We want to build our own palletizing robot: a four-axis arm on its own stand, complete with the gripper. It's for packing halls where people still stack cartons by hand at the end of the line. Plan on 300 a year. It has to handle 50 kg at the tool flange, gripper included, at 2.2 m from the waist axis. Rated speeds are 85°/s at the waist, 70 at the shoulder, 110 at the elbow and 200 at the flange. The waist should turn at least 140° each way, so one arm can serve pallets on both sides of the infeed.

Cartons are 400 x 300 mm, 200 to 300 mm high and up to 30 kg. They're picked from above and packed tight, and they have to stay level all the way. They go on a 1,200 x 1,000 pallet, 150 mm high and standing on the floor, stacked up to 1.3 m above the floor. Repeatability of ±0.5 mm will do. If someone hits the stop button or the power goes, neither arm nor carton may drop, and it must still know where it is next morning.

The stand gets a floor spot 1.2 m square. Keep the whole thing under a tonne, because customers shift it with a fork truck (forks 100 x 50 mm). The hall gives us 380 V three-phase, 5 kW, and air at 6 bar. It's dusty with the odd splash, so IP54. The flange must be ISO 9409-1-80-6-M8 so customers can fit their own tools. The control cabinet is a separate job and stands next to the arm.

## Design

**What the pallet asks of the arm**

1. **Link lengths.** The shoulder sits 350 mm ahead of the waist axis. The lower arm is 900, the forearm 850, and the flange hangs 180 ahead of the wrist. With the lower arm leaning 70° and the forearm level, reach is 350 + 900 sin 70° + 850 + 180 = 2,226 mm.

2. **Shoulder height.** I put the pallet's near edge 1,080 from the waist. The farthest carton centre is then at a radius of 1,971.
   - With the shoulder 900 above the floor, the gripper's face reaches 1,540 high there.
   - A 200 mm carton in the bottom layer needs a lean of 67°, inside the 70° range.
   - Without the 350 mm pedestal the top would fall to 1,190, short of 1.3 m. A pedestal 100 higher would need a lean of 72°.

**Keeping the carton level**

3. **Rods, not a fifth drive.** A driven wrist needs another motor, reducer and cable at the arm's end, and levels only while it is controlled. Two parallelograms do it mechanically: a rear rod from a fixed mast to the elbow plate, and an upper rod from there to the wrist. The wrist never tilts, so the drives feel its load at the wrist pivot, and the 180 mm offset goes into the rods.

4. **Dead centres.** The upper rod's pins lie 212 ahead of and 222 above their pivots. Over the forearm's travel, from 30° up to 115° down, the linkage stays 16° and 19° from its dead centres. A buffer limits the rise. The price is that the elbow opens to its full 160° only once the lower arm leans at least 40°.

**Drives against loads**

All four are AC servos with brakes on cycloidal reducers, whose main bearings also carry the joints. Torques at the joint, in N·m:

| Axis | Steady need | Rated | Peak | Motor speed |
|---|---|---|---|---|
| Waist | friction only | 1,960 | 4,900 | 1,975 rpm |
| Shoulder | 2,270, less 1,220 from the balancer | 2,830 | 8,480 | 2,160 rpm |
| Elbow | 700 | 1,190 | 3,580 | 2,860 rpm |
| Flange | friction only | 155 | 465 | 2,700 rpm |

5. **Shoulder.** At full reach, payload and wrist give 70 kg × 9.81 × 1.696 m = 1,165. Forearm, elbow plate, rods and lower arm add about 1,100 by estimated masses. The motor could hold this alone, but would run close to its rating all day. A counterweight giving 1,220 N·m at 0.5 m weighs 250 kg and breaks the tonne. A spring balancer pulls on a lug 208 from the axis instead. Its spring gives about 5.9 kN at full reach, and its line passes nearly through the shoulder axis when the lower arm stands upright and the shoulder needs far less help.

6. **Elbow drive at the elbow.** A motor down at the shoulder would need a crank and a third rod beside the balancer and rear rod. Carried at the elbow, motor and reducer weigh 31 kg and cost the shoulder 31 × 9.81 × 0.85 = 260 N·m, which it has.

7. **Hollow waist.** A motor on the waist axis would force the cables round the outside through 320°. I use a hollow reducer with the motor beside it, driving through a 26:104 gear pair. The leads rise through a 57 mm tube. Their free length of 1.25 m twists 160°, or 128° a metre; the cable is rated for 180°.

**Structure**

8. **Base and turret: ductile iron.** They take the waist's end-stop blows, and the mass limit allows iron this low down. The base has cored fork pockets, 107 x 70. The waist's buffers are 52 long, against 36 at the other joints: the short ones take 700 J, and a full-speed run brings an estimated 870 J. With the same section, the long ones take 700 × 52/36 = 1,010 J at the same 115 kN. The base's stop block is 46 wide, which leaves them room without loss of swing. That force bends it with about 140 MPa, and the iron yields at 300.

9. **Lower arm, forearm, wrist bracket: A356 castings.** Every kilogram here loads the shoulder. The lower arm is held by 21 M12 screws on hardened washers. At about 46 kN each and friction 0.15 they hold 12,500 N·m, against a peak of 8,480. Two dowels keep the zero.

10. **Mast and elbow plate: grey iron. Rods: ductile iron.** Rod ends turn on pairs of sealed 6006 bearings; elbow plate and wrist turn on opposed 32008 taper rollers.

11. **Pedestal: welded S235.** 100 x 50 and 50 x 50 tube, 4 thick, under a 12 mm plate, 980 square, with six anchored feet.

**Holding a carton from above**

12. **Foam and vacuum.** Clamps or forks need gaps between cartons, and a tight stack has none. Two aluminium bars carry foam with 72 cells. Each cell has a 0.8 mm orifice, so open cells leak little. A centred carton seals 48 cells lengthwise: 48 × 1,009 mm² × 0.04 MPa = 1,940 N. A brake stop with 30 kg needs an estimated 1,350 N. That is a margin of 1.44, where cartons ask for about 2. Crosswise only 36 cells would seal, at 0.036 MPa, and 1,310 N is too little, so cartons are always gripped lengthwise. Two more bars outside these would seal no cell of such a carton, add 7 kg and stand in the way of a catch. The gripper needs a catch that springs shut under the carton from one long side, presses it against the foam and holds it without air or power. Laid row by row, every carton has a long side open, where the catch can draw back just above the stack; that is to be tried on a full layer.

13. **Stops and power cuts.** The suction valve is bistable and stays as it was. The shoulder brake holds 38 × 185 = 7,030 N·m against 2,270, and the elbow's 15 × 156 = 2,340 against 700. Two lithium cells keep the encoders counting, and either can be changed while the other holds.

**Cables and air**

Ten leads run unspliced from the base's rear plate. Four end at the waist and shoulder motors. Six go on in a 38 mm conduit up the lower arm and over the elbow, with sliding guides that let the joints share its slack. Air comes in 10 mm hose as far as the gripper's valves.

**Making it, at 300 a year**

- Base, turret, mast, arms, wrist bracket, elbow plate, rods: sand cast, then machined. Patterns pay at this volume, and cores give closed sections that would take many welds. The shapes need 1.2° draft.
- Pedestal, brackets, base cover: laser-cut sheet and sawn tube.
- Shafts, pins, adapters, most balancer parts: turned. The waist gears are hobbed in tempered 42CrMo4.
- Vacuum bars: one extrusion, sawn and drilled.
- Bought: motors, reducers, bearings, seals, buffers, valves, ejectors, connectors.

**Assembly and service**

1. Weld the pedestal.
2. Join waist reducer, turret and base on the bench; bolt them down; add the waist motor.
3. Fit the shoulder drive and the lower arm.
4. Build the balancer on a press, hang it, pin it, fit the mast.
5. Fit the forearm with its drive, then elbow plate, wrist and both rods.
6. Run the harness, fit the gripper, grease, and set the zeros with pins in the mastering holes.

A jack screw in the balancer's cap unloads its pin, so it can be changed without a press.

**Check against the brief**

- 50 kg at 2.2 m: met, 2,226 mm. A 30 kg carton leaves 20 kg for gripper and catch. The gripper's shapes add up to about 13 kg, which leaves nearly 7 for the catch: to be weighed.
- Speeds: met, every motor below 3,000 rpm.
- Waist 140° each way: met, 160°.
- Pallet, bottom layer and 1.3 m stack: met; 1,540 at the far corner.
- Level carton: met by the linkage, whose rods measure 900 and 850 between pins, like the arms.
- Floor spot: met, 1,090 x 980 over the feet.
- Under a tonne: met by estimate. The budget is 765 kg, but the finished shapes add up to nearer 840. To be weighed.
- Forks: met in size, with 3.5 mm to spare on each side; the balance on the forks is to be tested.
- Flange: met, six M8 on an 80 mm circle, with a 50 mm pilot and an 8 mm pin.
- ±0.5 mm: to be tested. Waist gear backlash gives 0.1/130/34.86 × 2,226 = 0.05 mm. The reducers' own lost motion weighs more: one arc minute at the waist is 0.65 mm at that reach. The maker's figures for all axes have to be added up before release.
- IP54 and 5 kW: to be tested. The motors total 8.75 kW, so they can't all run at their rating together. The cabinet's controller, not part of this model, has to cap their joint draw at 5 kW, which may slow the cycle.
- 380 V and air at 6 bar: all four motors are 380 V types. The ejectors take 2 × 105 = 210 l/min at 5 bar; the buyer has still to say whether the hall can spare that flow.
- Stop and power cut: met for the arm and the encoders. The grip in a brake stop falls short, 1.44 against about 2; the catch must make that up, and both are then to be tested. Missed for the carton if the power cut also stops the compressor, since the gripper stores no air. The catch must cure that.

Weak spots, none of which I accept:
- If the air supply fails, the carton falls, until the catch is there.
- The grip figures hold for centred cartons; the catch must hold the others.
- A full-speed run into an end stop may overload the shoulder reducer's bearings, so arm and reducers need inspection afterwards. The blow's tilting moment has yet to be set against the maker's limit; if it is higher, longer and softer buffers or a larger reducer must go in.

Open point, not yet in the model that follows:
- The catch holds up its release. Its hook, spring, release and mounting have to be worked out, within the nearly 7 kg that are left.

design.py (build123d, millimetres) builds the pieces and their assembly, and ends with product, the parts list, where each made piece names the folder of its shop programs. Its other words: bodies: what moves as one, the first standing still; joins: how the copies of a body hold; joints: a tree, each at 0 in the pose drawn; loops: pins that close a linkage; couples: gears, screws, belts and cables; springs: their two ends; cables: drawn only; order: each copy with the way it comes from, and how far; show: about six seconds of the product at work; stands: false if it is held, hung or bolted down; mounted: what a wall, door or bench holds; yearly: how many are made in a year; spec: the ratings, loads, sizes and flows of such a product; drives: what moves each axis; tools: tool points with their payload; unit: two parts of one bought reducer or screw. Part 1 of 5:

FILE: design.py
"""Four-axis palletizing arm, 50 kg at 2.2 m, on its pedestal, with an area vacuum gripper.

The arm points along -x. Links are drawn flat: X and Y lie in the arm's plane, and Z is the depth
w = -y from the waist axis toward the side of the mast and the rods.
"""

import math
from functools import cache
from typing import NamedTuple

from build123d import *


# ================================================================ skeleton
PEDESTAL_H = 350
J2 = (-350, PEDESTAL_H + 550)
LOWER_ARM, FOREARM = 900, 850
LEAN, DROP = 5, 9  # the lower arm leans forward, the forearm points down
REAR_LEVER, UPPER_LEVER = (450, 243), (-212, 222)  # short sides of the two parallelograms
WRIST_OFFSET = 180
TRUNNION = (230, 905)
LUG = (-14, -208)  # the balancer's pin, on the lower arm
BALANCER_W, REAR_ROD_W, UPPER_ROD_W = 92, 200, 159
# J1 each way; the lower arm's lean; the angle between the arms; the forearm's rise. The stops lie at least OVERRUN beyond these.
# On a floor pallet the foam lays cartons of 300 at radii from 1,190 to 2,090, and cartons of 200 from 1,160 to 2,010.
SWING, LEANS, OPENINGS, RISE, OVERRUN = 160, (-20, 70), (45, 160), 30, 1

DRAFT = 1.2
SLOPE = math.tan(math.radians(DRAFT))
FIT = 0.04  # off every pilot that slips into its bore
SNUG = 0.02  # H7/h6, off the spigots of reducer, adapter and motor: together they hold the input gear within 0.03 of the reducer's axis
# The reducers' seats are circled with an end mill and gauged on the machine, since no boring head is that wide
WIDE = 0.12  # more play in a milled seat over 100, where nothing has to run true
OUTPUT_PLAY = 0.3  # in the pilot round a reducer's output, which its two dowels locate
EDGE_BREAK = 0.4  # of cut edges that a hand meets
PRESS = 0.03  # N7: a bearing's outer ring in its seat; it closes the raceway by 0.02, for which the ball bearings have C3 or C4 play
POINT, HSS_POINT = (math.tan(math.radians(90 - angle / 2)) for angle in (140, 118))  # of a carbide drill, and of the drill press's
PITCH = {3: 0.5, 4: 0.7, 5: 0.8, 6: 1, 8: 1.25, 10: 1.5, 12: 1.75, 16: 2, 20: 2.5}
TAP_DRILL = {3: 2.5, 4: 3.3, 5: 4.2, 6: 5, 8: 6.8, 10: 8.5, 12: 10.2, 16: 14, 20: 17.5}
CLEAR = {3: 3.4, 4: 4.5, 5: 5.5, 6: 6.6, 8: 9, 10: 11, 12: 13.5, 16: 17.5, 20: 22}
HEAD = {3: 5.5, 4: 7, 5: 8.5, 6: 10, 8: 13, 10: 16, 12: 18, 16: 24, 20: 30}  # ISO 4762
SINK = {5: 10, 6: 11, 8: 15, 10: 18, 12: 20, 16: 26, 20: 33}
SPOT_FACE = (12, 1.5)  # under an M6 head on a cast face: width and depth
SLOT_FLOAT, SLOT_LEAD = 1.5, 0.5  # a dowel's room each way along its slot, and the slot's lead-in
WASHER = {10: (10.5, 20, 2), 12: (13, 24, 2.5)}  # ISO 7089, 300 HV
KEY = {3: 2.5, 4: 3, 5: 4, 6: 5, 8: 6, 10: 8, 12: 10, 16: 14, 20: 17}
CENTRE = [(0, 0)]


def polar(r, angle, about=(0, 0)):
    return about[0] + r * math.cos(math.radians(angle)), about[1] + r * math.sin(math.radians(angle))


def plus(a, b):
    return a[0] + b[0], a[1] + b[1]


def ring(pcd, count, start=0, about=(0, 0)):
    return [polar(pcd / 2, start + k * 360 / count, about) for k in range(count)]


def corners(x, y, about=(0, 0)):
    return [plus(about, p) for p in ((x, y), (-x, y), (-x, -y), (x, -y))]


def shifted(points, by):
    return [plus(p, by) for p in points]


J3 = polar(LOWER_ARM, 90 + LEAN, J2)
WRIST = polar(FOREARM, 180 + DROP, J3)
MAST_TOP = plus(J2, REAR_LEVER)
LUG_PIN = polar(LUG[1], 180 + LEAN, polar(LUG[0], 90 + LEAN, J2))
BALANCER_SPAN = math.dist(LUG_PIN, TRUNNION)
BALANCER_TILT = math.degrees(math.atan2(TRUNNION[1] - LUG_PIN[1], TRUNNION[0] - LUG_PIN[0]))
PLAN = Plane((0, 0, 0), (1, 0, 0), (0, 1, 0))  # the floor plan, seen from a link that is drawn flat


# ================================================================ sketches and features
def contour(*wheels):
    """The outline of a belt laid anticlockwise round wheels (x, y, radius); a negative radius is a hollow."""
    ways = [math.atan2(b[1] - a[1], b[0] - a[0]) - math.asin((b[2] - a[2]) / math.dist(a[:2], b[:2]))
            for a, b in zip(wheels, wheels[1:] + wheels[:1])]

    def rim(wheel, way):
        return wheel[0] + wheel[2] * math.sin(way), wheel[1] - wheel[2] * math.cos(way)

    pieces = []
    for k, wheel in enumerate(wheels):
        if wheel[2]:
            hand = math.copysign(1, wheel[2])
            sweep = hand * (hand * (ways[k] - ways[k - 1]) % math.tau)
            pieces.append(Edge.make_three_point_arc(*(rim(wheel, ways[k - 1] + sweep * f) for f in (0, 0.5, 1))))
        pieces.append(Edge.make_line(rim(wheel, ways[k]), rim(wheels[(k + 1) % len(wheels)], ways[k])))
    face = Face(Wire(pieces))
    return face if face.normal_at().Z > 0 else -face


def disc(r, at=(0, 0)):
    return Face(Wire.make_circle(r, Plane((*at, 0))))


def oblong(x0, y0, x1, y1, r):
    return contour((x0 + r, y0 + r, r), (x1 - r, y0 + r, r), (x1 - r, y1 - r, r), (x0 + r, y1 - r, r))


def slab(outline, parting, low, high, radii=(0, 0)):
    """A cast body: the outline at the parting, drafted down to low and up to high, with these edge radii."""
    face = outline.moved(Pos(0, 0, parting))
    with BuildPart() as part:
        if high > parting:
            extrude(face, high - parting, taper=DRAFT)
        if low < parting:
            extrude(-face, parting - low, taper=DRAFT)
        for end, radius in zip((0, -1), radii):
            if radius:
                fillet(part.faces().filter_by(Plane.XY).sort_by(Axis.Z)[end].edges(), radius)
    return part.part


def hollow(outline, mouth, floor, edge=0):
    """A cast pocket: the outline at its mouth, drafted toward its floor."""
    return slab(outline, mouth, min(mouth, floor), max(mouth, floor), (edge, 0) if floor < mouth else (0, edge))


def window(outline, parting, low, high):
    """A cast opening: narrowest at the parting."""
    face = outline.moved(Pos(0, 0, parting))
    with BuildPart() as part:
        extrude(face, high - parting, taper=-DRAFT)
        extrude(-face, parting - low, taper=-DRAFT)
    return part.part


def blend(body, radius):
    """Casts a boss or rib onto the piece that is being built, with a fillet at its root."""
    add(body)
    fillet(edges(Select.NEW), radius)


def rims(plate):
    """The outer edges of a plate's two faces."""
    return [edge for face in plate.faces().filter_by(Plane.XY) for edge in face.outer_wire().edges()]


def flank(at, angle, parting, w):
    """The drafted flank of a cast body at depth w. It goes through this point of the outline and looks along angle; its X lies level."""
    return Plane((*polar(-abs(w - parting) * SLOPE, angle, at), w), (*polar(1, angle + 90), 0), (*polar(1, angle), math.copysign(SLOPE, w - parting)))


def broken(profile):
    """Corners (diameter, z) of a turned profile; a third number chamfers that corner. Gives (radius, z)."""
    plain, points = [(p[0] / 2, p[1]) for p in profile], []
    for k, (corner, here) in enumerate(zip(profile, plain)):
        if len(corner) < 3:
            points.append(here)
            continue
        for other in (plain[k - 1], plain[(k + 1) % len(plain)]):
            f = corner[2] / math.dist(here, other)
            points.append((here[0] + (other[0] - here[0]) * f, here[1] + (other[1] - here[1]) * f))
    return points


def lathed(profile):
    """The half section of a turned piece, to be revolved about Z."""
    with BuildSketch(Plane.XZ) as sketch:
        Polygon(*broken(profile), align=None)
    return sketch.sketch


def sleeve(inside, outside, z0, z1, edge=0.3):
    return [(inside, z0, edge), (outside, z0, edge), (outside, z1, edge), (inside, z1, edge)]


class Holes(NamedTuple):
    """A line of the hole table: holes at these points of the plane, from one level to another."""

    kind: str  # drill, tap, ream or bore
    at: list
    start: float
    end: float
    d: float
    through: bool = False
    lead: float = 0  # lead-in chamfer
    sink: tuple = ()  # counterbore: diameter, depth
    plane: Plane = Plane.XY
    fine: float = 0  # the pitch of a fine thread
    jig: bool = False  # a blind hole made on the drill press: its drill is sharper, and its reamer goes right down

    @property
    def depth(self):
        return abs(self.end - self.start)

    @property
    def pitch(self):
        return self.fine or PITCH.get(self.d, 0)

    @property
    def pilot(self):
        """The drill that goes first, and the depth of its full diameter."""
        d, more = {"tap": (self.d - self.fine if self.fine else TAP_DRILL.get(self.d), 3 * self.pitch), "ream": (self.d - 0.2, 0 if self.jig else 2)}.get(self.kind, (self.d, 0))
        return d, self.depth + more * (not self.through)

    def mouths(self, lift=0):
        """A place at each hole, lifted off its face, with Z pointing out of the metal."""
        out = Rot(180 * (self.end > self.start), 0, 0)
        return [self.plane.location * Pos(*p, self.start) * out * Pos(0, 0, lift) for p in self.at]


def clearance(at, start, end, m, sunk=0, plane=Plane.XY):
    return Holes("drill", at, start, end, CLEAR[m], True, sink=(SINK[m], sunk) if sunk else (), plane=plane)


def tapped(at, start, end, m, through=False, plane=Plane.XY):
    return Holes("tap", at, start, end, m, through, plane=plane)


def outlet(at, start, end, through=True, plane=Plane.XY):
    """Where the old grease comes out: the M8 x 1 thread for a taper plug, and the passage behind it."""
    return [Holes("tap", at, start, start + math.copysign(10, end - start), 8, plane=plane, fine=1), Holes("drill", at, start, end, 7, through, plane=plane, jig=True)]


def bored(at, start, end, d, through=False, lead=1, plane=Plane.XY):
    return Holes("bore", at, start, end, d, through, lead, plane=plane)


def reamed(at, start, end, d, through=False, plane=Plane.XY):
    return Holes("ream", at, start, end, d, through, 0.5, plane=plane)


def gauge(at, start, end, through=False, plane=Plane.XY):
    """A mastering hole: a pin of 8 goes through one link into the next only while their axis stands at zero."""
    return reamed([at], start, end, 8, through, plane)


def spot_faces(holes):
    """The cut seats from which these threads start."""
    return holes._replace(kind="bore", start=holes.start + math.copysign(SPOT_FACE[1], holes.start - holes.end), end=holes.start, d=SPOT_FACE[0], through=False)


def washered(at, start, end, m, sunk):
    """Holes for screws whose heads are sunk on hardened washers."""
    return Holes("drill", at, start, end, CLEAR[m], True, sink=(WASHER[m][1] + 1, sunk + WASHER[m][2]))


def cutter(holes):
    """What one of these holes takes away."""
    d, depth, lead = holes.d, holes.depth + 0.5 * holes.through, holes.lead
    if holes.sink:
        mouth = [(holes.sink[0], 0.5), (holes.sink[0], -holes.sink[1]), (d, -holes.sink[1])]
    else:
        mouth = [(d + 2 * lead, 0.5), (d + 2 * lead, 0), (d, -lead)] if lead else [(d, 0.5)]
    first, deep = holes.pilot
    if holes.through or holes.kind == "bore":
        floor = [(0, -depth)]
    else:
        floor = [(first, -depth), (first, -deep)] * (deep > depth) + [(0, -deep - (HSS_POINT if holes.jig else POINT) * first / 2)]
    with BuildPart() as tool:
        revolve(lathed([(0, 0.5), *mouth, (d, -depth), *floor]), Axis.Z)
    return tool.part


def drill(*table):
    """Cuts these lines of the hole table into the piece that is being built."""
    tools = [tool.moved(mouth) for holes in table for tool in [cutter(holes).solid()] for mouth in holes.mouths()]
    if tools:
        add(tools, mode=Mode.SUBTRACT)


class Slot(NamedTuple):
    """A dowel's seat, H7 wide. It points toward the dowel or pilot that locates the piece: it bears torque, and their distance needn't match."""

    at: tuple
    toward: tuple
    start: float
    end: float
    d: float

    def outline(self, grow=0):
        angle = math.degrees(math.atan2(self.toward[1] - self.at[1], self.toward[0] - self.at[0]))
        return contour(*((*polar(end, angle, self.at), self.d / 2 + grow) for end in (SLOT_FLOAT, -SLOT_FLOAT)))


def cut_slot(slot):
    """Cuts a dowel's slot and its lead-in into the piece that is being built."""
    into = Vector(0, 0, slot.end - slot.start).normalized()
    with BuildPart(mode=Mode.PRIVATE) as tool:
        extrude(slot.outline(SLOT_LEAD).moved(Pos(0, 0, slot.start - into.Z)), 1 + SLOT_LEAD, dir=into)
        chamfer(tool.faces().sort_by(Axis((0, 0, 0), into))[-1].edges(), SLOT_LEAD)
        extrude(slot.outline().moved(Pos(0, 0, slot.start)), abs(slot.end - slot.start), dir=into)
    add(tool.part, mode=Mode.SUBTRACT)


def turned(profile, *table):
    with BuildPart() as part:
        revolve(lathed(profile), Axis.Z)
        drill(*table)
    return part.part


def teeth(module, count, backlash):
    """The outline of a 20 degree spur gear with a tooth on +X."""
    pitch = module * count / 2
    base, tip, root = pitch * math.cos(math.radians(20)), pitch + module, pitch - 1.25 * module

    def half(r):
        roll = math.acos(min(base / r, 1))
        involute = math.tan(math.radians(20)) - math.radians(20) - math.tan(roll) + roll
        return math.degrees((math.pi * module / 2 - backlash) / (2 * pitch) + involute)

    foot, step, pieces = max(base, root), 360 / count, []
    for a in (k * step for k in range(count)):
        up, down = ([polar(r, a + hand * half(r)) for r in (root, foot, (foot + tip) / 2, tip)] for hand in (-1, 1))
        pieces += [Edge.make_line(*flank[:2]) for flank in (up, down) if foot > root]
        pieces += [Edge.make_three_point_arc(*points) for points in (up[1:], (up[3], polar(tip, a), down[3]), down[1:],
                                                                    (down[0], polar(root, a + step / 2), polar(root, a + step - half(root))))]
    return Face(Wire(pieces))


# ================================================================ bought drives
class Motor(NamedTuple):
    """An AC servo with brake and encoder. Its flange face is z = 0, and the shaft points up."""

    side: float
    length: float
    flange: float
    spigot: float
    pcd: float
    m: int
    shaft: float
    reach: float
    key: float
    end_m: int
    plug: float

    @property
    def joints(self):
        """Where the stator meets the brake, and the brake the encoder."""
        return -round(0.55 * self.length), -round(0.73 * self.length)

    @property
    def sockets(self):
        """The mouths of the power and the encoder socket."""
        return [Pos(self.side / 2 + 10, 0, z) * Rot(0, 90, 0) for z in (self.joints[0] + 22, (self.joints[1] - self.length) / 2)]

    @property
    def bolts(self):
        return ring(self.pcd, 4, 45)

    @property
    def end_thread(self):
        return tapped(CENTRE, self.reach, self.reach - 2.5 * self.end_m, self.end_m)


MOTOR_180 = Motor(180, 280, 18, 114.3, 200, 12, 35, 79, 10, 8, 23)  # J1 and J2
MOTOR_130 = Motor(130, 216, 12, 110, 145, 8, 22, 55, 8, 6, 23)  # J3
MOTOR_80 = Motor(80, 180, 8, 70, 90, 6, 19, 35, 6, 6, 17)  # J4
SIGNAL_PLUG, PLUG_THREAD, PLUG_LENGTH = 12, 8, 42  # no power socket takes an encoder's plug
MOTOR_SPIGOT_H, SHAFT_COLLAR, RUN = 3, 8, 0.1


class Reducer(NamedTuple):
    """A two-stage cycloidal reducer. Its output face is z = 0, and it reaches down to -length."""

    flange: float
    spigot: float
    output: float
    length: float
    front: float  # the flange's faces, below the output face
    back: float
    case_bolts: list
    case_m: int
    output_bolts: list
    output_m: int
    bore: float
    ratio: float
    spigot_h: float = 20
    dowels: tuple = ()
    port: tuple = ()  # where the grease leaves the output face, after it has passed both stages and the main bearings

    @property
    def dowel_holes(self):
        return reamed(self.dowels, 0, -BIG_DOWEL[1] / 2, BIG_DOWEL[0])

    @property
    def passage(self):
        return Holes("drill", [self.port], 0, waist(self, 0)[0][1], 8, True)

    @property
    def output_threads(self):
        return tapped(self.output_bolts, 0, -2 * self.output_m, self.output_m)

    @property
    def case_holes(self):
        return clearance(self.case_bolts, -self.front, -self.back, self.case_m)


def three_groups(inner, outer, first, step=20):
    """21 screws in three groups, between a reducer's three crankshafts."""
    return [polar(r, first + group + step * k) for group in (0, 120, 240)
            for r, places in ((inner, (-1.05, 0, 1.05)), (outer, (-1.5, -0.5, 0.5, 1.5))) for k in places]


PINION_ANGLE, BIG_DOWEL, PORT_RING = 76, (12, 30), 10
J1_REDUCER = Reducer(347, 280, 250, 102, 45, 75, ring(314, 8, 22.5 - PINION_ANGLE), 16, ring(200, 9), 16, 104, 34.86, dowels=(polar(100, 60), polar(100, -60)), port=(-110, 0))
J2_REDUCER = Reducer(295, 248, 226, 131, 20, 45, ring(272, 12, 15), 12, three_groups(72, 98, 60), 12, 50, 185, dowels=(polar(90, 0), polar(90, 120)), port=polar(98, 240))
J3_REDUCER = Reducer(238, 198, 182, 104, 18, 38, ring(220, 12, 15), 10, three_groups(63, 82, 0), 10, 34, 156, dowels=(polar(76, 60), polar(76, -60)), port=(-80, 0))
J4_REDUCER = Reducer(133, 106, 98, 62, 16, 30, ring(120, 8, 22.5), 6, corners(*polar(40, 60)), 10, 32, 81, spigot_h=13)
TAIL_STEP, CORD = 14, 2.5  # what a case narrows behind its spigot, and the O-rings
GROOVE_W, GROOVE_D, FACE_RING = 3.4, 2, 63  # a fifth of squeeze; the bore of the rings on the output faces of J2 and J3
J1_PINION_TEETH, J1_WHEEL_TEETH, MODULE, BACKLASH = 26, 104, 2.5, 0.05
J1_MOTOR = polar(MODULE * (J1_PINION_TEETH + J1_WHEEL_TEETH) / 2, PINION_ANGLE)


def groove(d, z, way=1):
    """Corners of an O-ring groove about z in a spigot of diameter d, for a profile that runs this way along z."""
    a, b = z - way * GROOVE_W / 2, z + way * GROOVE_W / 2
    return [(d, a), (d - 2 * GROOVE_D, a), (d - 2 * GROOVE_D, b), (d, b)]


def waist(r, gap):
    """The stepped faces on which a reducer's carrier runs in its case: the main bearings."""
    a, b = -round(0.42 * r.length) - gap, -round(0.8 * r.length) + gap
    return [(r.output + 2 * gap, a), (0.75 * r.output + 2 * gap, a), (0.75 * r.output + 2 * gap, b), (0.86 * r.output + 2 * gap, b)]


def make_reducer_case(r):
    spigot, nose = r.spigot - SNUG, -min(12, r.front - 4)
    tail = [(spigot, -r.back - r.spigot_h, 1), (r.spigot - TAIL_STEP, -r.back - r.spigot_h), (r.spigot - TAIL_STEP, -r.length, 1)]
    outside = [(spigot, nose), (spigot, -r.front), (r.flange, -r.front, 1), (r.flange, -r.back, 1), (spigot, -r.back),
               *groove(spigot, -r.back - 8, -1), *tail]
    inside = [(r.output + 2 * RUN, nose), *waist(r, RUN), (0.86 * r.output + 2 * RUN, -r.length)]
    return turned(outside + inside[::-1], r.case_holes)


def make_reducer_carrier(r, *table):
    outside = [(r.output - FIT, 0, 0.5), (r.output - FIT, waist(r, 0)[0][1]), *waist(r, 0)[1:], (0.86 * r.output, 2 - r.length)]
    return turned([*outside, (r.bore, 2 - r.length), (r.bore, 0)], r.output_threads, *((r.dowel_holes, r.passage) if r.port else ()), *table)


def output_face(r, at, face, into):
    """What a link has for a reducer's first dowel, and the seat of the O-ring round its grease port; into: the way into the link."""
    return [reamed([plus(r.dowels[0], at)], face, face + into * (BIG_DOWEL[1] / 2 + 1), BIG_DOWEL[0]),
            bored([plus(r.port, at)], face, face + into * GROOVE_D, PORT_RING + 2 * CORD, lead=0)]


def output_slot(r, at, first):
    """A reducer's second dowel lies in a slot, as deep as the hole of the first."""
    return Slot(plus(r.dowels[1], at), first.at[0], first.start, first.end, first.d)


def keyway(motor, z0, z1):
    with BuildPart() as part:
        with Locations((0, 0, (z0 + z1) / 2)):
            Box(motor.shaft / 2 + 3.3, motor.key, abs(z1 - z0), align=(Align.MIN, Align.CENTER, Align.CENTER))
    return part.part


INPUT_WEB = 10  # of an input gear, under its end screw


def make_input_gear(r, motor, hub, span):
    """A reducer's input gear, on the motor's zero; span: from the motor's flange to the reducer's output face."""
    web, stem = motor.reach + INPUT_WEB, r.bore - 2
    with BuildPart() as part:
        revolve(lathed([(motor.shaft, SHAFT_COLLAR - 3), (hub, SHAFT_COLLAR - 3, 1), (hub, min(web, span - r.length)), (stem - 0.5, min(web, span - r.length)),
                        (stem, span - 8, 1), (SINK[motor.end_m], span - 8), (SINK[motor.end_m], web), (CLEAR[motor.end_m], web),
                        (CLEAR[motor.end_m], motor.reach), (motor.shaft, motor.reach)]), Axis.Z)
        add(keyway(motor, 0, motor.reach - 2), mode=Mode.SUBTRACT)
        drill(bored(CENTRE, 0, SHAFT_COLLAR + 0.5, motor.shaft + 6, lead=0))
    return part.part


def motor_section(motor, z0, z1):
    """A length of a motor's eight-sided frame."""
    with BuildPart() as part:
        with BuildSketch(Plane.XY.offset(z0)):
            RegularPolygon(motor.side / 2 - 2, 8, major_radius=False, rotation=22.5)
        extrude(amount=z1 - z0)
    return part.part


def socket(place, d, length):
    """A motor's connector boss, with the thread of its plug's ring."""
    with BuildPart() as part:
        with Locations(place):
            Box(d + 8, d + 8, length, align=(Align.CENTER, Align.CENTER, Align.MAX))
            Hole(d / 2, PLUG_THREAD + 1)
    return part.part


def make_stator(motor):
    end, room = motor.joints[0], 0.52 * motor.side
    with BuildPart() as part:
        with BuildSketch():
            RectangleRounded(motor.side, motor.side, motor.side / 9)
        extrude(amount=-motor.flange)
        Cylinder((motor.spigot - SNUG) / 2, MOTOR_SPIGOT_H, align=(Align.CENTER, Align.CENTER, Align.MIN))
        add(motor_section(motor, end, -motor.flange))
        add(socket(motor.sockets[0], motor.plug, 14))
        journal, a, b = motor.shaft + 5 + 2 * RUN, -motor.flange - 10 + RUN, end + 12 - RUN
        revolve(lathed([(0, 4), (journal, 4), (journal, a), (room + 1, a), (room + 1, b), (journal, b), (journal, end), (0, end)]), Axis.Z, mode=Mode.SUBTRACT)
        drill(clearance(motor.bolts, 0, -motor.flange, motor.m))
    return part.part


def make_rotor(motor):
    (end, brake), journal, drum = motor.joints, motor.shaft + 5, 0.52 * motor.side
    a, b, lining, code = -motor.flange - 10, end + 12, (end + brake) / 2, brake - 12
    with BuildPart() as part:
        revolve(lathed([(0, motor.reach), (motor.shaft, motor.reach, 1), (motor.shaft, SHAFT_COLLAR), (journal, SHAFT_COLLAR), (journal, a), (drum, a),
                        (drum, b), (journal, b), (journal, lining + 3), (0.6 * motor.side, lining + 3), (0.6 * motor.side, lining - 3), (12, lining - 3),
                        (12, code + 1), (36, code + 1), (36, code - 1), (0, code - 1)]), Axis.Z)
        with Locations((0, 0, (motor.reach + SHAFT_COLLAR) / 2)):  # DIN 6885 key
            Box(motor.shaft / 2 + 3, motor.key, motor.reach - SHAFT_COLLAR - 8, align=(Align.MIN, Align.CENTER, Align.CENTER))
        drill(motor.end_thread)
    return part.part


def make_brake(motor):
    end, brake = motor.joints
    lining, journal, wide = (end + brake) / 2, motor.shaft + 7, 0.6 * motor.side + 2
    with BuildPart() as part:
        add(motor_section(motor, brake, end))
        chamfer(part.faces().filter_by(Plane.XY).edges(), 1)
        revolve(lathed([(0, end), (journal, end), (journal, lining + 3.3), (wide, lining + 3.3), (wide, lining - 3.3), (12 + 2 * RUN, lining - 3.3),
                        (12 + 2 * RUN, brake), (0, brake)]), Axis.Z, mode=Mode.SUBTRACT)
    return part.part


def make_encoder(motor):
    brake, d = motor.joints[1], round(0.35 * motor.side + 45)
    with BuildPart() as part:
        revolve(lathed([(40, brake), (d, brake), (d, -motor.length, 4), (0, -motor.length), (0, brake - 16), (40, brake - 16)]), Axis.Z)
        add(socket(motor.sockets[1], SIGNAL_PLUG, motor.side / 2 - 12))
    return part.part


def make_plug(d):
    return turned([(0, -PLUG_THREAD), (d, -PLUG_THREAD, 0.5), (d, 0), (d + 4, 0, 0.5), (d + 4, 16, 1), (d - 1, 16), (d - 1, PLUG_LENGTH - 10),
                   (d - 6, PLUG_LENGTH), (0, PLUG_LENGTH)])


# ================================================================ standard parts
@cache
def make_screw(m, length):
    """ISO 4762."""
    with BuildPart() as part:
        revolve(lathed([(0, -length), (m, -length, 0.5), (m, 0), (HEAD[m], 0), (HEAD[m], m, 0.09 * m), (0, m)]), Axis.Z)
        with BuildSketch(Plane.XY.offset(m)):
            RegularPolygon(KEY[m] / 2, 6, major_radius=False)
        extrude(amount=-0.55 * m, mode=Mode.SUBTRACT)
    return part.part


def make_set_screw(m, length):
    """ISO 4026."""
    with BuildPart() as part:
        revolve(lathed([(0, -length), (m, -length, 0.05 * m), (m, 0), (0, 0)]), Axis.Z)
        with BuildSketch():
            RegularPolygon(m / 4, 6, major_radius=False)
        extrude(amount=-0.4 * m, mode=Mode.SUBTRACT)
    return part.part


def make_washer(m):
    bore, outside, thick = WASHER[m]
    return turned(sleeve(bore, outside, 0, thick, 0.1))


def hexagon(flats, z0, z1):
    with BuildPart() as part:
        with BuildSketch(Plane.XY.offset(z0)):
            RegularPolygon(flats / 2, 6, major_radius=False)
        extrude(amount=z1 - z0)
        revolve(lathed([(0, z0), (1.17 * flats, z0, 0.09 * flats), (1.17 * flats, z1, 0.09 * flats), (0, z1)]), Axis.Z, mode=Mode.INTERSECT)
    return part.part


def make_nut():
    """ISO 4032 M20."""
    with BuildPart() as part:
        add(hexagon(30, 0, 18))
        Hole(10)
    return part.part


def make_dowel(d, length):
    return turned([(0, 0), (d, 0, d / 10), (d, length, d / 10), (0, length)])


def make_o_ring(spigot):
    with BuildPart() as part:
        Torus((spigot - 2 * GROOVE_D + CORD) / 2, CORD / 2)
    return part.part


SEAL_WASHERS, SEAL_WASHER_T = {6: (6.7, 10), 8: (8.7, 13)}, 1


def make_seal_washer(m):
    return turned(sleeve(*SEAL_WASHERS[m], 0, SEAL_WASHER_T, 0.1))


def make_lip_seal(shaft, outside, width):
    return turned([(shaft, 0), (outside, 0, 0.5), (outside, width, 0.5), (outside - 4, width), (outside - 4, 2), (shaft + 4, 2), (shaft + 4, width - 1), (shaft, width - 1)])


def make_bearing_ring(size, outer):
    """One ring of a deep-groove ball bearing (bore, outside, width); the balls go with the inner ring."""
    bore, outside, width = size
    land, race, gap = bore + 0.3 * (outside - bore), bore + 0.7 * (outside - bore), 0.04 * outer
    track = [(land + 2 * gap, 0), (land + 2 * gap, 0.25 * width - gap), (race + 2 * gap, 0.25 * width - gap),
             (race + 2 * gap, 0.75 * width + gap), (land + 2 * gap, 0.75 * width + gap), (land + 2 * gap, width)]
    if not outer:
        return turned([*track, (bore, width, 0.3), (bore, 0, 0.3)])
    shields = [(race, width - 0.5), (race, width), (outside, width, 0.3), (outside, 0, 0.3), (race, 0), (race, 0.5)]
    return turned([(track[0][0], 0.5), *track[1:-1], (track[-1][0], width - 0.5), *shields])


ROD_BEARING, GEAR_BEARING, TAPER = (30, 55, 13), (80, 100, 10), (40, 68, 19)  # 6006, 6816, 32008
TAPER_CUP = [(56.08, 0), (68, 0, 0.5), (68, 14.5, 0.3), (63.08, 14.5)]  # its back is z = 0
TAPER_CONE = [(40, 0.5, 0.3), (56.24, 0.5), (63, 14.5), (52, 16), (52, 19), (40, 19, 0.5)]
PIVOT_SEAL, LOCKNUT_H, END_CAP_H = (50, 68, 7), 9, 7
END_CAP = [(0, END_CAP_H), (68, END_CAP_H, 0.5), (68, 0, 0.5), (63, 0), (63, END_CAP_H - 2), (0, END_CAP_H - 2)]


CIRCLIP_D, CIRCLIP_T, CIRCLIP_PLAY = 71, 2.5, 0.05


def make_circlip():
    """DIN 472 68 x 2.5, as it lies in its groove."""
    with BuildPart() as part:
        with BuildSketch():
            Circle(CIRCLIP_D / 2)
            with Locations((1, 0)):
                Circle(30.5, mode=Mode.SUBTRACT)
            Rectangle(CIRCLIP_D, 14, align=(Align.MIN, Align.CENTER), mode=Mode.SUBTRACT)
        extrude(amount=CIRCLIP_T)
    return part.part


def make_locknut():
    """KM8, M40 x 1.5."""
    with BuildPart() as part:
        revolve(lathed([(40, 0), (50, 0), (58, 2.5), (58, LOCKNUT_H, 0.5), (40, LOCKNUT_H)]), Axis.Z)
        with PolarLocations(29, 4):
            Box(5, 6, 2 * LOCKNUT_H, mode=Mode.SUBTRACT)
    return part.part


# The end stops. A buffer lies flat on a cast lug and is only squeezed; its two screws bear nothing of the blow.
BUFFER_L, BUFFER_W, BUFFER_H, BUFFER_GRIP, BUFFER_SCREWS = 60, 32, 36, 8, [(-16, 0), (16, 0)]
WAIST_BUFFER_H = 52  # J1 strikes with 870 J, and the others' 36 take only 700
DOG_W, DOG_FOOT, STOP_TOP = 44, 3, 38  # a dog's width; the depths w between which the lower arm's dogs meet their lugs
STOP_W = STOP_TOP - 1 - BUFFER_W / 2


def make_buffer(height):
    with BuildPart() as part:
        with BuildSketch():
            RectangleRounded(BUFFER_L, BUFFER_W, 4)
        extrude(amount=height)
        chamfer(part.faces().sort_by(Axis.Z)[-1].edges(), 2)
        drill(clearance(BUFFER_SCREWS, height, 0, 8, sunk=height - BUFFER_GRIP))
    return part.part


def buffer_threads(seat):
    return tapped(BUFFER_SCREWS, 0, -14, 8, plane=seat)


class Stop(NamedTuple):
    """A lug with its buffer, at radius r from a joint. The dog strikes when it points along angle; hand is 1 if it comes anticlockwise."""

    about: tuple
    r: float
    angle: float
    hand: int
    dog_w: float = DOG_W

    def at(self, out, behind):
        """A point this far outward of the buffer's middle, and behind its seat."""
        return polar(self.dog_w / 2 + BUFFER_H + behind, self.angle + 90 * self.hand, polar(self.r + out, self.angle, self.about))

    def lug(self, foot, tip, root, grow=0):
        """The lug's wheels: it starts foot inward of the buffer's middle, and tapers from its root to its tip."""
        r, out = 6, BUFFER_L / 2
        return [(*self.at(*point), r + grow) for point in ((r - foot, r), (out, r), (out, tip - r), (r - foot, root - r))][::self.hand]

    def threads(self, parting, w=STOP_W):
        return buffer_threads(flank(self.at(0, 0), self.angle - 90 * self.hand, parting, w))


def dog(about, r, angle):
    return Pos(*polar(r, angle, about)) * Rot(0, 0, angle) * oblong(-BUFFER_L / 2 - 3, -DOG_W / 2, BUFFER_L / 2 + 3, DOG_W / 2, 5)


def make_nipple():
    """DIN 71412 A, M6 x 1."""
    with BuildPart() as part:
        revolve(lathed([(0, -5), (6, -5, 0.5), (6, 0), (6, 3), (4.5, 6), (6.5, 8.5), (3, 11), (0, 11)]), Axis.Z)
        add(hexagon(7, 0, 3))
    return part.part


def make_drain_plug():
    """DIN 906 M8 x 1."""
    with BuildPart() as part:
        revolve(lathed([(0, -8), (8, -8, 0.6), (8, 0), (0, 0)]), Axis.Z)
        with BuildSketch():
            RegularPolygon(2, 6, major_radius=False)
        extrude(amount=-4, mode=Mode.SUBTRACT)
    return part.part


def make_eyebolt():
    """DIN 580 M12."""
    with BuildPart() as part:
        revolve(lathed([(0, -20), (12, -20, 1), (12, 0), (30, 0), (30, 4), (16, 11), (0, 11)]), Axis.Z)
        with Locations(Pos(0, 0, 28) * Rot(90, 0, 0)):
            Torus(21, 6)
    return part.part


def make_anchor():
    """The stud, washer and nut of an M16 floor anchor. What is grouted into the floor is left out"""
    with BuildPart() as part:
        revolve(lathed([(0, -FOOT_T), (16, -FOOT_T), (16, 0), (30, 0), (30, 3), (16, 3), (16, 28, 1), (0, 28)]), Axis.Z)
        add(hexagon(24, 3, 17))
    return part.part


CONDUIT_D, CLAMP_FOOT, CLAMP_AXIS, CLAMP_SPAN = 38, 7, 30, 64
CLAMP_HOLES = [(0, -CLAMP_SPAN / 2), (0, CLAMP_SPAN / 2)]
GUIDE_PLAY = 3  # the conduit slides in its guides, so that J2 and J3 share its slack
HARNESS_CLIP, BIG_CLIP, SMALL_CLIP, CLIP_TAB = 38, 24, 16, 2


def clip_axis(d):
    return d / 2 + 11, d / 2 + CLIP_TAB


def make_cable_clip(d):
    """DIN 3016, rubber-lined. Its screw is the Z axis, and the leads run along Y."""
    with BuildPart() as part:
        with BuildSketch(Plane.XZ):
            with Locations(clip_axis(d)):
                Circle(d / 2 + CLIP_TAB)
            with Locations((-7, 0)):
                Rectangle(clip_axis(d)[0] + 9, CLIP_TAB, align=(Align.MIN, Align.MIN))
            with Locations(clip_axis(d)):
                Circle(d / 2, mode=Mode.SUBTRACT)
        extrude(amount=7.5, both=True)
        drill(clearance(CENTRE, CLIP_TAB, 0, 6))
    return part.part


LUG_RING_T = 1


def make_earth_lug():
    """A toothed M6 ring terminal; its barrel points along X."""
    with BuildPart() as part:
        extrude(contour((0, 0, 5.5), (19, -2, 1), (19, 2, 1)), LUG_RING_T)
        with Locations(Pos(15, 0, 3.5) * Rot(0, 90, 0)):
            Cylinder(3, 10)
        drill(clearance(CENTRE, LUG_RING_T, 0, 6))
    return part.part


def make_conduit_holder(play):
    """The conduit runs along X."""
    with BuildPart() as part:
        with BuildSketch():
            RectangleRounded(24, CLAMP_SPAN + 14, 4)
        extrude(amount=CLAMP_FOOT)
        with BuildSketch(Plane.YZ):
            with Locations((0, CLAMP_AXIS)):
                Circle(26)
                Rectangle(44, CLAMP_AXIS, align=(Align.CENTER, Align.MAX))
                Circle((CONDUIT_D + play) / 2, mode=Mode.SUBTRACT)
        extrude(amount=11, both=True)
        drill(clearance(CLAMP_HOLES, CLAMP_FOOT, 0, 5))
    return part.part


# Power is of size 16B and signal of size 10B, so that neither hood goes onto the other's housing: the pitch of their screws.
POWER_SIZE, SIGNAL_SIZE, HOOD_FLANGE, HOOD_REACH = 103, 83, 4, 108


def hood_holes(size):
    return corners(16, size / 2)


def insert_window(size):
    return 35, size - 21


def make_connector(size):
    """A bulkhead housing with its insert, hood, two levers and cable gland, drawn mated as one piece"""
    with BuildPart() as part:
        with BuildSketch():
            RectangleRounded(44, size + 10, 4)
        extrude(amount=HOOD_FLANGE)
        with BuildSketch():
            RectangleRounded(43, size - 9, 5)
        extrude(amount=28)
        with BuildSketch(Plane.XY.offset(28)):
            RectangleRounded(41, size - 11, 8)
        extrude(amount=56, taper=3)
        fillet(part.faces().sort_by(Axis.Z)[-1].edges(), 4)
        add(hexagon(32, 84, 94))
        revolve(lathed([(0, 94), (31, 94), (31, HOOD_REACH, 3), (0, HOOD_REACH)]), Axis.Z)
        with Locations((0, 21.5 - size / 2, 28), (0, size / 2 - 21.5, 28)):
            Box(49, 12, 30)
        Box(*plus(insert_window(size), (-3, -4)), 18, align=(Align.CENTER, Align.CENTER, Align.MAX))
        drill(clearance(hood_holes(size), HOOD_FLANGE, 0, 4))
    return part.part


HOSE_D, UNION_M, UNION_FLATS = 10, 20, 24  # the air hose is of one size from the supply to the gripper
COCK_AT, COCK_L = 78, 102


def make_air_fitting():
    """A push-in bulkhead union for the hose, with an M20 x 1 body and a ball valve that shuts off the air; it is drawn open."""
    with BuildPart() as part:
        revolve(lathed([(0, -20), (UNION_M - 2, -20), (UNION_M - 2, -12), (UNION_M, -12), (UNION_M, COCK_L, 1), (0, COCK_L)]), Axis.Z)
        add([hexagon(UNION_FLATS, 0, 7), hexagon(UNION_FLATS, COCK_AT - 16, COCK_AT + 16)])
        with BuildSketch(Plane.XZ):
            with Locations((0, COCK_AT)):
                Circle(6)
        extrude(amount=-24)
        with BuildSketch(Plane.XZ.offset(-24)):
            with Locations((0, COCK_AT)):
                SlotOverall(36, 14, rotation=90)
        extrude(amount=-16, taper=8)
        Cylinder(HOSE_D / 2, 2 * COCK_L, mode=Mode.SUBTRACT)
    return part.part


def make_bulkhead_nut():
    with BuildPart() as part:
        add(hexagon(UNION_FLATS, 0, 5))
        Hole(UNION_M / 2)
    return part.part


EJECTOR_L, EJECTOR_H, EJECTOR_AXIS, EJECTOR_M, EJECTOR_PITCH = 100, 30, 17, 16, 1.5
BLOW_PORT = (0, -16, EJECTOR_H + 8)


def make_ejector():
    """A two-stage ejector with its vacuum switch, and a blow-off port that opens into the suction side through a non-return valve.
    It screws in by its suction port, which swivels and has a sealing ring."""
    with BuildPart() as part:
        revolve(lathed([(12, -8), (EJECTOR_M, -8, 0.5), (EJECTOR_M, 0), (22, 0), (22, 5), (12, 5)]), Axis.Z)
        with BuildSketch(Plane.XY.offset(5)):
            RectangleRounded(28, EJECTOR_L - 36, 3)
        extrude(amount=EJECTOR_H - 5)
        with Locations(Pos(0, 0, EJECTOR_AXIS) * Rot(90, 0, 0)):
            Cylinder(9, EJECTOR_L)
        with Locations(BLOW_PORT):
            Cylinder(6, BLOW_PORT[2] - EJECTOR_H, align=(Align.CENTER, Align.CENTER, Align.MAX))
    return part.part


VALVE, VALVE_HOLES = (90, 36, 34), [(-38, 0), (38, 0)]


def make_valve():
    """A 24 V valve on a manifold with two outlets. The suction valve's has the sockets for the vacuum switches, and passes the air on."""
    with BuildPart() as part:
        with BuildSketch():
            RectangleRounded(VALVE[0], VALVE[1], 3)
        extrude(amount=12)
        with BuildSketch():
            RectangleRounded(VALVE[0] - 28, VALVE[1], 2)
        extrude(amount=VALVE[2])
        drill(clearance(VALVE_HOLES, 12, 0, 4))
    return part.part


# ================================================================ pedestal
PEDESTAL, DECK_T, FOOT_T = 980, 12, 10
TUBE_W, TUBE_H, TUBE_WALL, TUBE_R = 100, 50, 4, 6
TUBE_LEVELS = (FOOT_T + TUBE_H / 2, PEDESTAL_H - DECK_T - TUBE_H / 2)
CROSS_X, SIDE_Y, JOIST_X = (PEDESTAL - TUBE_W) / 2, (PEDESTAL - TUBE_H) / 2, 110
SIDE_L, JOIST_L, LEG_L = PEDESTAL - 2 * TUBE_W, PEDESTAL - 2 * TUBE_H, TUBE_LEVELS[1] - TUBE_LEVELS[0] - TUBE_H
VENT_D, VENT_AT = 5, 60
FOOT_W, FOOT_IN, FOOT_OUT, FOOT_Y, ANCHOR_D = 100, 90, 55, (-440, 0, 440), 18
ANCHOR_AT = (30, 18)
GUSSET_T, GUSSET_Y = 8, -25
GUSSET = ((0, 0, 0), (45, 0, 0), (45, 10, 0), (12, 85, 0), (0, 85, 0))
BASE_BOLTS = corners(192, 262) + corners(265, 195)
BASE_DOWELS = [(-225, -225), (225, 225)]
DECK_DOWELS = reamed(BASE_DOWELS, DECK_T, 0, BIG_DOWEL[0], True)


def pedestal_plate_blank():
    with BuildSketch() as sketch:
        RectangleRounded(PEDESTAL, PEDESTAL, 6)
        with Locations(*BASE_BOLTS):
            Circle(CLEAR[20] / 2, mode=Mode.SUBTRACT)
    return sketch.sketch


def make_pedestal_plate():
    with BuildPart() as part:
        extrude(pedestal_plate_blank(), DECK_T)
        chamfer(rims(part), EDGE_BREAK)
        drill(DECK_DOWELS)
    return part.part


def tube_vent(length):
    return Holes("drill", [(0, VENT_AT - length / 2)], TUBE_H / 2, TUBE_H / 2 - TUBE_WALL, VENT_D, True, plane=Plane.XZ)


def tube(width, length, vented=True):
    with BuildPart() as part:
        with BuildSketch():
            RectangleRounded(width, TUBE_H, TUBE_R)
            RectangleRounded(width - 2 * TUBE_WALL, TUBE_H - 2 * TUBE_WALL, TUBE_R - TUBE_WALL, mode=Mode.SUBTRACT)
        extrude(amount=length / 2, both=True)
        if vented:
            drill(tube_vent(length))
        else:  # its ends stay open
            chamfer(part.faces().filter_by(Plane.XY).edges(), EDGE_BREAK)
    return part.part


def make_cross_tube():
    return tube(TUBE_W, PEDESTAL, vented=False)


def make_side_tube():
    return tube(TUBE_H, SIDE_L)


def make_joist():
    return tube(TUBE_W, JOIST_L)


def make_leg():
    return tube(TUBE_W, LEG_L)


def make_foot():
    with BuildPart() as part:
        with BuildSketch():
            add(oblong(-FOOT_IN, -FOOT_W / 2, FOOT_OUT, FOOT_W / 2, 10))
            with Locations(ANCHOR_AT):
                Circle(ANCHOR_D / 2, mode=Mode.SUBTRACT)
        extrude(amount=FOOT_T)
    return part.part


def make_gusset():
    with BuildPart() as part:
        extrude(contour(*GUSSET), GUSSET_T)
    return part.part


# ================================================================ base
BASE, BASE_FLANGE, BASE_RELIEF, BASE_H, BASE_R = 580, 35, 10, 215, 205
FORK_X, FORK_FLARE, FORK_H, FORK_SLOT = 140, 205, 182, (170, 100, 277, 170)  # fork-lift pockets: y and z of the opening
BOX_X, BOX_Y, BOX_WALL = 330, 167, 18
STOP_BLOCK, STOP_H = (252, -134, 312, -88), 34
BOX_CEILING = 184  # under the roof that carries J1's stop block
J1_SEAT, BASE_CEILING, TUBE_FLANGE = 190, 165, (124, 10)
BOX_FACE = Plane.YZ
BOX_OPENING, OPENING_R = (-135, 42, 135, 182), 12
PLATE_SIZE, PLATE_R, PLATE_T = (-159, 18, 159, 206), 8, 4
GASKET_T, GASKET_SET = 1, 0.8  # flat rubber, free and screwed down
BASE_ROOM = (-189, -154, 314, 154, 139, 12)  # its ends, and the radii of its front and rear corners
FLOOR_FACE, FLOOR_RIM, FLOOR_T, FLOOR_FOAM, FLOOR_FOAM_SET = 12, 12.5, 2, 3, 2  # the cover that shuts it from below
FLOOR_SCREWS = [(-195.5, 0), *((x, side * y) for x, y in ((-153, 118), (-50, 160.5), (110, 160.5), (270, 160.5), (320.5, 70)) for side in (1, -1))]
PLATE_SCREWS = [(y, z) for y in (-148, 148) for z in (30, 112, 194)] + [(0, 30), (0, 194)]
EYEBOLTS = corners(258, 262)
BASE_BOLT_HOLES = clearance(BASE_BOLTS, BASE_FLANGE, 0, 20, sunk=15)
BASE_DOWEL_HOLES = reamed(BASE_DOWELS, 0, BASE_FLANGE, BIG_DOWEL[0], True)
BASE_DOWEL_SLOT = Slot(*BASE_DOWELS[::-1], 0, BIG_DOWEL[1] - DECK_T + 2, BIG_DOWEL[0])
BASE_EYE_THREADS = tapped(EYEBOLTS, BASE_FLANGE, 0, 12, True)
BASE_REDUCER_SEAT = bored(CENTRE, J1_SEAT + 7, J1_SEAT, J1_REDUCER.output + OUTPUT_PLAY)
BASE_TUBE_SEAT = bored(CENTRE, J1_SEAT, J1_SEAT - TUBE_FLANGE[1], TUBE_FLANGE[0], lead=0.5)
BASE_CABLE_WAY = bored(CENTRE, BASE_TUBE_SEAT.end, BASE_CEILING, 70, True, 0)
BASE_TUBE_THREADS = tapped(ring(111, 4, 45), BASE_TUBE_SEAT.end, BASE_CEILING, 5, True)
BASE_CARRIER_HOLES = clearance(J1_REDUCER.output_bolts, BASE_CEILING, J1_SEAT, 16, sunk=2)
BASE_PLATE_THREADS = tapped(PLATE_SCREWS, BOX_X, BOX_X - 10, 6, plane=BOX_FACE)
BASE_FLOOR_THREADS = tapped(FLOOR_SCREWS, FLOOR_FACE, FLOOR_FACE + 10, 5)
BASE_EARTH_THREAD, BASE_CLIP_THREAD = (tapped([at], BASE_CEILING, BASE_CEILING + deep, 6) for at, deep in (((180, -25), 11), ((170, -125), 12)))
BASE_SIDE_THREADS = [tapped([(x, z)], BOX_Y - draft - SPOT_FACE[1], BASE_ROOM[3] - draft, 6, True, Plane.XZ)
                     for x, z in ((240, 130), (295, 65)) for draft in [round((z - BASE_RELIEF) * SLOPE, 1)]]
SEAT_RUN_OUT = 14  # the radius at the ends of the milled flats under these two screws
BASE_OUTPUT = output_face(J1_REDUCER, (0, 0), J1_SEAT, -1)
BASE_OUTPUT_SLOT = output_slot(J1_REDUCER, (0, 0), BASE_OUTPUT[0])
GALLERY_Z = 174  # J1's old grease sinks out of the reducer, and runs through the ceiling to a plug in the base's front
BASE_SUMP = Holes("drill", [J1_REDUCER.port], BASE_OUTPUT[1].end, GALLERY_Z - 1, 8)
BASE_DRAIN = outlet([(0, GALLERY_Z)], (GALLERY_Z - BASE_RELIEF) * SLOPE - BASE_R, J1_REDUCER.port[0], False, BOX_FACE)
J1_GAUGE = (150, 146)
BASE_GAUGE = gauge(J1_GAUGE, BASE_H - 3, BASE_H - 18)


def room_corners(grow=0):
    """Corners (x, y, radius) of the room in the base, grown by this much."""
    x0, y0, x1, y1, front, rear = BASE_ROOM
    return [(x0 - grow, y0 - grow, front + grow), (x1 + grow, y0 - grow, rear + grow), (x1 + grow, y1 + grow, rear + grow), (x0 - grow, y1 + grow, front + grow)]


def base_room(grow=0):
    return contour(*((x - math.copysign(r, x), y - math.copysign(r, y), r) for x, y, r in room_corners(grow)))


def fork_tunnels(reach):
    with BuildPart() as part:
        with BuildSketch(Plane.YZ):
            add(oblong(*FORK_SLOT, 6))
            mirror(about=Plane.YZ)
        extrude(amount=reach, both=True)
    return part.part


def fork_plan(wall=0):
    """A fork pocket from above, flared toward the drum; with a wall, the hollow under it."""
    tip = (FORK_X - 16, BASE / 2 - 20, 24 - wall)
    root = (FORK_FLARE - 28, BOX_Y + 13, 10) if wall else (FORK_FLARE + 2, BOX_Y - 4, 9)
    return contour((-root[0], *root[1:]), root, tip, (-tip[0], *tip[1:]))


def base_skin(stock=0):
    """The base as its pattern has it: its rooms and the fork pockets are still full."""
    half, rear = BASE / 2, BOX_X + 5.5  # the rear face is drafted in its stock
    with BuildPart() as part:
        add(slab(disc(BASE_R), BASE_RELIEF, BASE_RELIEF, BASE_H, (0, 14)))
        add(slab(oblong(100, -BOX_Y, rear, BOX_Y, 10), BASE_RELIEF, BASE_RELIEF, BASE_H - 3, (0, 6)))
        add(slab(oblong(-half, -half, half, half, 32), BASE_RELIEF, BASE_RELIEF, BASE_FLANGE, (0, 4)))
        fork = slab(fork_plan(), BASE_RELIEF, BASE_RELIEF, FORK_H, (0, 8))
        add([fork, fork.mirror(Plane.XZ)])
        sole = contour((FORK_X + 16, half - 11, 10), (FORK_FLARE + 4, BOX_Y + 11, 10), (half - 11, BOX_Y + 11, 10), (half - 32, half - 32, 31))
        foot = slab(sole, BASE_RELIEF, -stock, BASE_RELIEF)
        add([foot, foot.mirror(Plane.XZ), foot.mirror(Plane.YZ), foot.rotate(Axis.Z, 180)])
        blend(slab(oblong(*STOP_BLOCK, 8), BASE_H - 5, BASE_H - 5, BASE_H + STOP_H, (0, 4)), 4)
        add(hollow(disc(BASE_R - 20), BASE_H + 1, FORK_H + 1, 6), mode=Mode.SUBTRACT)
        blend(slab(disc(J1_REDUCER.output / 2 + 12), FORK_H, FORK_H, BASE_REDUCER_SEAT.start), 5)
    return part.part


def base_cores(reach=1):
    """The room inside, and the hollows under the fork pockets; they stand out below by reach."""
    room = slab(base_room(), BASE_RELIEF, BASE_RELIEF - reach, BASE_CEILING, (0, 10)) + hollow(oblong(200, -140, BASE_ROOM[2] - 4, 140, 14), BASE_CEILING - 12, BOX_CEILING, 8)
    pocket = slab(fork_plan(14), BASE_RELIEF, BASE_RELIEF - reach, FORK_SLOT[1] - 12, (0, 8))
    return [room, pocket, pocket.mirror(Plane.XZ)]


def side_seat(holes):
    """What the flat under a screw's head takes off the base's side."""
    (x, z), wide = holes.at[0], SPOT_FACE[0]
    sweep = contour(*((-holes.start - SEAT_RUN_OUT, z + end, SEAT_RUN_OUT) for end in (wide / 2, -wide / 2)))
    return Solid.extrude(BOX_FACE.offset(x - wide / 2) * sweep, (wide, 0, 0))

def make_base():
    with BuildPart() as part:
        add(base_skin())
        add([*base_cores(), fork_tunnels(FORK_FLARE + 12)], mode=Mode.SUBTRACT)
        split(bisect_by=BOX_FACE.offset(BOX_X), keep=Keep.BOTTOM)
        with BuildSketch(BOX_FACE.offset(BOX_X)):
            add(oblong(*BOX_OPENING, OPENING_R))
        extrude(amount=-BOX_WALL - 10, mode=Mode.SUBTRACT)
        extrude(base_room(FLOOR_RIM + 1), FLOOR_FACE, mode=Mode.SUBTRACT)
        drill(BASE_BOLT_HOLES, BASE_DOWEL_HOLES, BASE_EYE_THREADS, BASE_REDUCER_SEAT, BASE_TUBE_SEAT, BASE_CABLE_WAY,
              BASE_TUBE_THREADS, BASE_CARRIER_HOLES, BASE_PLATE_THREADS, BASE_FLOOR_THREADS, BASE_EARTH_THREAD, BASE_CLIP_THREAD, BASE_GAUGE)
        drill(*BASE_OUTPUT, BASE_SUMP, *BASE_DRAIN, *BASE_SIDE_THREADS)
        add([side_seat(holes) for holes in BASE_SIDE_THREADS], mode=Mode.SUBTRACT)
        cut_slot(BASE_OUTPUT_SLOT)
        cut_slot(BASE_DOWEL_SLOT)
    return part.part


def base_cover_blank():
    with BuildSketch() as sketch:
        add(base_room(FLOOR_RIM))
        with Locations(*FLOOR_SCREWS):
            Circle(CLEAR[5] / 2, mode=Mode.SUBTRACT)
    return sketch.sketch


def make_base_cover():
    with BuildPart() as part:
        extrude(base_cover_blank(), FLOOR_T)
    return part.part


def make_base_gasket():
    with BuildPart() as part:
        with BuildSketch():
            add(base_cover_blank())
            add(base_room(), mode=Mode.SUBTRACT)
        extrude(amount=FLOOR_FOAM)
    return part.part


# The connector plate's X is the base's y, and its Y the base's z.
POWER_AT, SIGNAL_AT, AIR_INLET = (-108, 106), (-46, 106), (8, 112)
HOODS = {"Harness connector": (POWER_AT, POWER_SIZE), "Signal connector": (SIGNAL_AT, SIGNAL_SIZE)}
BOARD, BOARD_AT, BOARD_T, STANDOFF = (100, 76), (80, 110), 1.6, (4.2, 8)
BOARD_HOLES, BOARD_PLUG = corners(BOARD[0] / 2 - 5, BOARD[1] / 2 - 5), (-38, -16)
CELL_X, CELLS, HOLDER_PEGS, PEG_D = -15, (22, 3), [(2.75, 6), (49.23, -6)], 2.64  # two AA holders
HOOD_THREADS = tapped([p for at, size in HOODS.values() for p in shifted(hood_holes(size), at)], PLATE_T, 0, 4, True)
STANDOFF_HOLES = Holes("drill", shifted(BOARD_HOLES, BOARD_AT), PLATE_T, 0, STANDOFF[0], True)


def connector_plate_blank():
    with BuildSketch() as sketch:
        add(oblong(*PLATE_SIZE, PLATE_R))
        for at, size in HOODS.values():
            with Locations(at):
                RectangleRounded(*insert_window(size), 2, mode=Mode.SUBTRACT)
        with Locations(*PLATE_SCREWS):
            Circle(CLEAR[6] / 2, mode=Mode.SUBTRACT)
        with Locations(AIR_INLET):
            Circle(UNION_M / 2 + 0.25, mode=Mode.SUBTRACT)
    return sketch.sketch


def make_connector_plate():
    with BuildPart() as part:
        extrude(connector_plate_blank(), PLATE_T)
        chamfer(rims(part), EDGE_BREAK)
        drill(HOOD_THREADS, STANDOFF_HOLES)
    return part.part


def make_plate_gasket():
    with BuildPart() as part:  # it seals the base's opening
        with BuildSketch():
            add(oblong(*PLATE_SIZE, PLATE_R))
            add(oblong(*BOX_OPENING, OPENING_R), mode=Mode.SUBTRACT)
            with Locations(*PLATE_SCREWS):
                Circle(CLEAR[6] / 2, mode=Mode.SUBTRACT)
        extrude(amount=GASKET_T)
    return part.part


def make_battery_board():
    with BuildPart() as part:
        with BuildSketch():
            Rectangle(*BOARD)
            with Locations(*BOARD_HOLES):
                Circle(1.6, mode=Mode.SUBTRACT)
            with Locations(*[plus((CELL_X, y), peg) for y in CELLS for peg in HOLDER_PEGS]):
                Circle(PEG_D / 2, mode=Mode.SUBTRACT)
        extrude(amount=BOARD_T)
    return part.part


# ================================================================ waist drive; levels above the floor
J1_FACE = PEDESTAL_H + J1_SEAT
J1_FLANGE = J1_FACE + J1_REDUCER.back
WHEEL_Z, WHEEL_W, WHEEL_PILOT = 648, 22, (122, 3)
GEAR_CEILING, TURRET_DECK, J1_PAD = 679, 708, 701
LOW_BEARING_Z, TUBE_SEAL, TUBE_TOP = J1_FACE + 16, (65, 85, 8), 702
TUBE_BORE, TUBE_NECK, TUBE_PILOT = 57, GEAR_BEARING[1] - PRESS - FIT, TUBE_FLANGE[0] - FIT - WIDE
CABLE_TUBE = [(TUBE_BORE, -TUBE_FLANGE[1], 2), (TUBE_PILOT, -TUBE_FLANGE[1], 0.5), (TUBE_PILOT, 0, 0.5), (TUBE_NECK, 0),
              *groove(TUBE_NECK, 7), (TUBE_NECK, 14, 1), (TUBE_SEAL[0], 14), (TUBE_SEAL[0], TUBE_TOP - J1_FACE, 1.5), (TUBE_BORE, TUBE_TOP - J1_FACE, 1.5)]
CABLE_TUBE_HOLES = clearance(BASE_TUBE_THREADS.at, 0, -TUBE_FLANGE[1], 5, sunk=5.5)
GEAR_RELIEF = 94  # the shoulders behind the centre gear's bearings touch the outer rings only
CARRIER_BEARING_SEAT = [bored(CENTRE, 0, -26, GEAR_BEARING[1] - PRESS), bored(CENTRE, -26, -30, GEAR_RELIEF, lead=0), bored(CENTRE, -J1_REDUCER.length, -30, J1_REDUCER.bore, lead=0)]
WHEEL_FLOAT = 0.5  # between its two bearings, for the tolerances of turret and reducer
WHEEL_HUB = GEAR_CEILING - WHEEL_FLOAT - WHEEL_Z
WHEEL_D = MODULE * (J1_WHEEL_TEETH + 2)
CENTRE_GEAR = [(70, WHEEL_PILOT[1], 0.5), (WHEEL_PILOT[0], WHEEL_PILOT[1]), (WHEEL_PILOT[0], 0, 0.5), (WHEEL_D, 0), (WHEEL_D, WHEEL_W), (86, WHEEL_W),
               (86, WHEEL_HUB), (GEAR_BEARING[0], WHEEL_HUB), (GEAR_BEARING[0], WHEEL_HUB + 9.5, 0.5), (70, WHEEL_HUB + 9.5, 0.5)]
CENTRE_GEAR_HOLES = clearance(ring(106, 6), WHEEL_W, WHEEL_PILOT[1], 6)
SLEEVE_TOP = WHEEL_Z + WHEEL_PILOT[1] - J1_FACE
SUN_SLEEVE = [(70, 16), (80, 16, 0.5), (80, 26), (86, 26), (86, 60), (102, 60), (102, J1_REDUCER.length), (WHEEL_PILOT[0] - FIT, J1_REDUCER.length),
              (WHEEL_PILOT[0] - FIT, SLEEVE_TOP, 0.5), (70, SLEEVE_TOP)]
SLEEVE_THREADS = tapped(CENTRE_GEAR_HOLES.at, SLEEVE_TOP, J1_REDUCER.length, 6, True)

# The pinion stands on its motor's zero: z runs along the shaft.
BIG_SEAL, PINION_FACE, PINION_TEETH_AT = (72, 95, 10), MOTOR_180.reach + 6, MOTOR_180.reach - 22
PINION_D = MODULE * (J1_PINION_TEETH + 2)
PINION = [(MOTOR_180.shaft, SHAFT_COLLAR, 0.5), (BIG_SEAL[0], SHAFT_COLLAR, 0.5), (BIG_SEAL[0], 36, 2), (56, 36), (56, PINION_TEETH_AT), (PINION_D, PINION_TEETH_AT),
          (PINION_D, PINION_FACE), (MOTOR_180.shaft, PINION_FACE, 0.5)]

# An adapter's z = 0 is the motor's face; it reaches up to its pilot.
ADAPTER_PILOT, BIG_ADAPTER_H, BIG_FOOT, BIG_SEAL_AT = 100, 32, 170, 12
BIG_ADAPTER = [(MOTOR_180.spigot, 0, 1), (236, 0, 1), (236, 22, 1), (BIG_FOOT, 22), (BIG_FOOT, BIG_ADAPTER_H, 0.5), (ADAPTER_PILOT - SNUG, BIG_ADAPTER_H),
               *groove(ADAPTER_PILOT - SNUG, BIG_ADAPTER_H + 6), (ADAPTER_PILOT - SNUG, BIG_ADAPTER_H + 14, 1), (76, BIG_ADAPTER_H + 14, 0.5),
               (76, BIG_SEAL_AT + BIG_SEAL[2]), (BIG_SEAL[1], BIG_SEAL_AT + BIG_SEAL[2]), (BIG_SEAL[1], 5, 1), (MOTOR_180.spigot, 5)]
BIG_ADAPTER_BOLTS = ring(144, 4, 45)
BIG_ADAPTER_HOLES = clearance(BIG_ADAPTER_BOLTS, 0, BIG_ADAPTER_H, 10, sunk=12)
BIG_MOTOR_THREADS = tapped(MOTOR_180.bolts, 0, 22, 12, True)
SMALL_SEAL, SMALL_ADAPTER_H = (45, 62, 8), 20
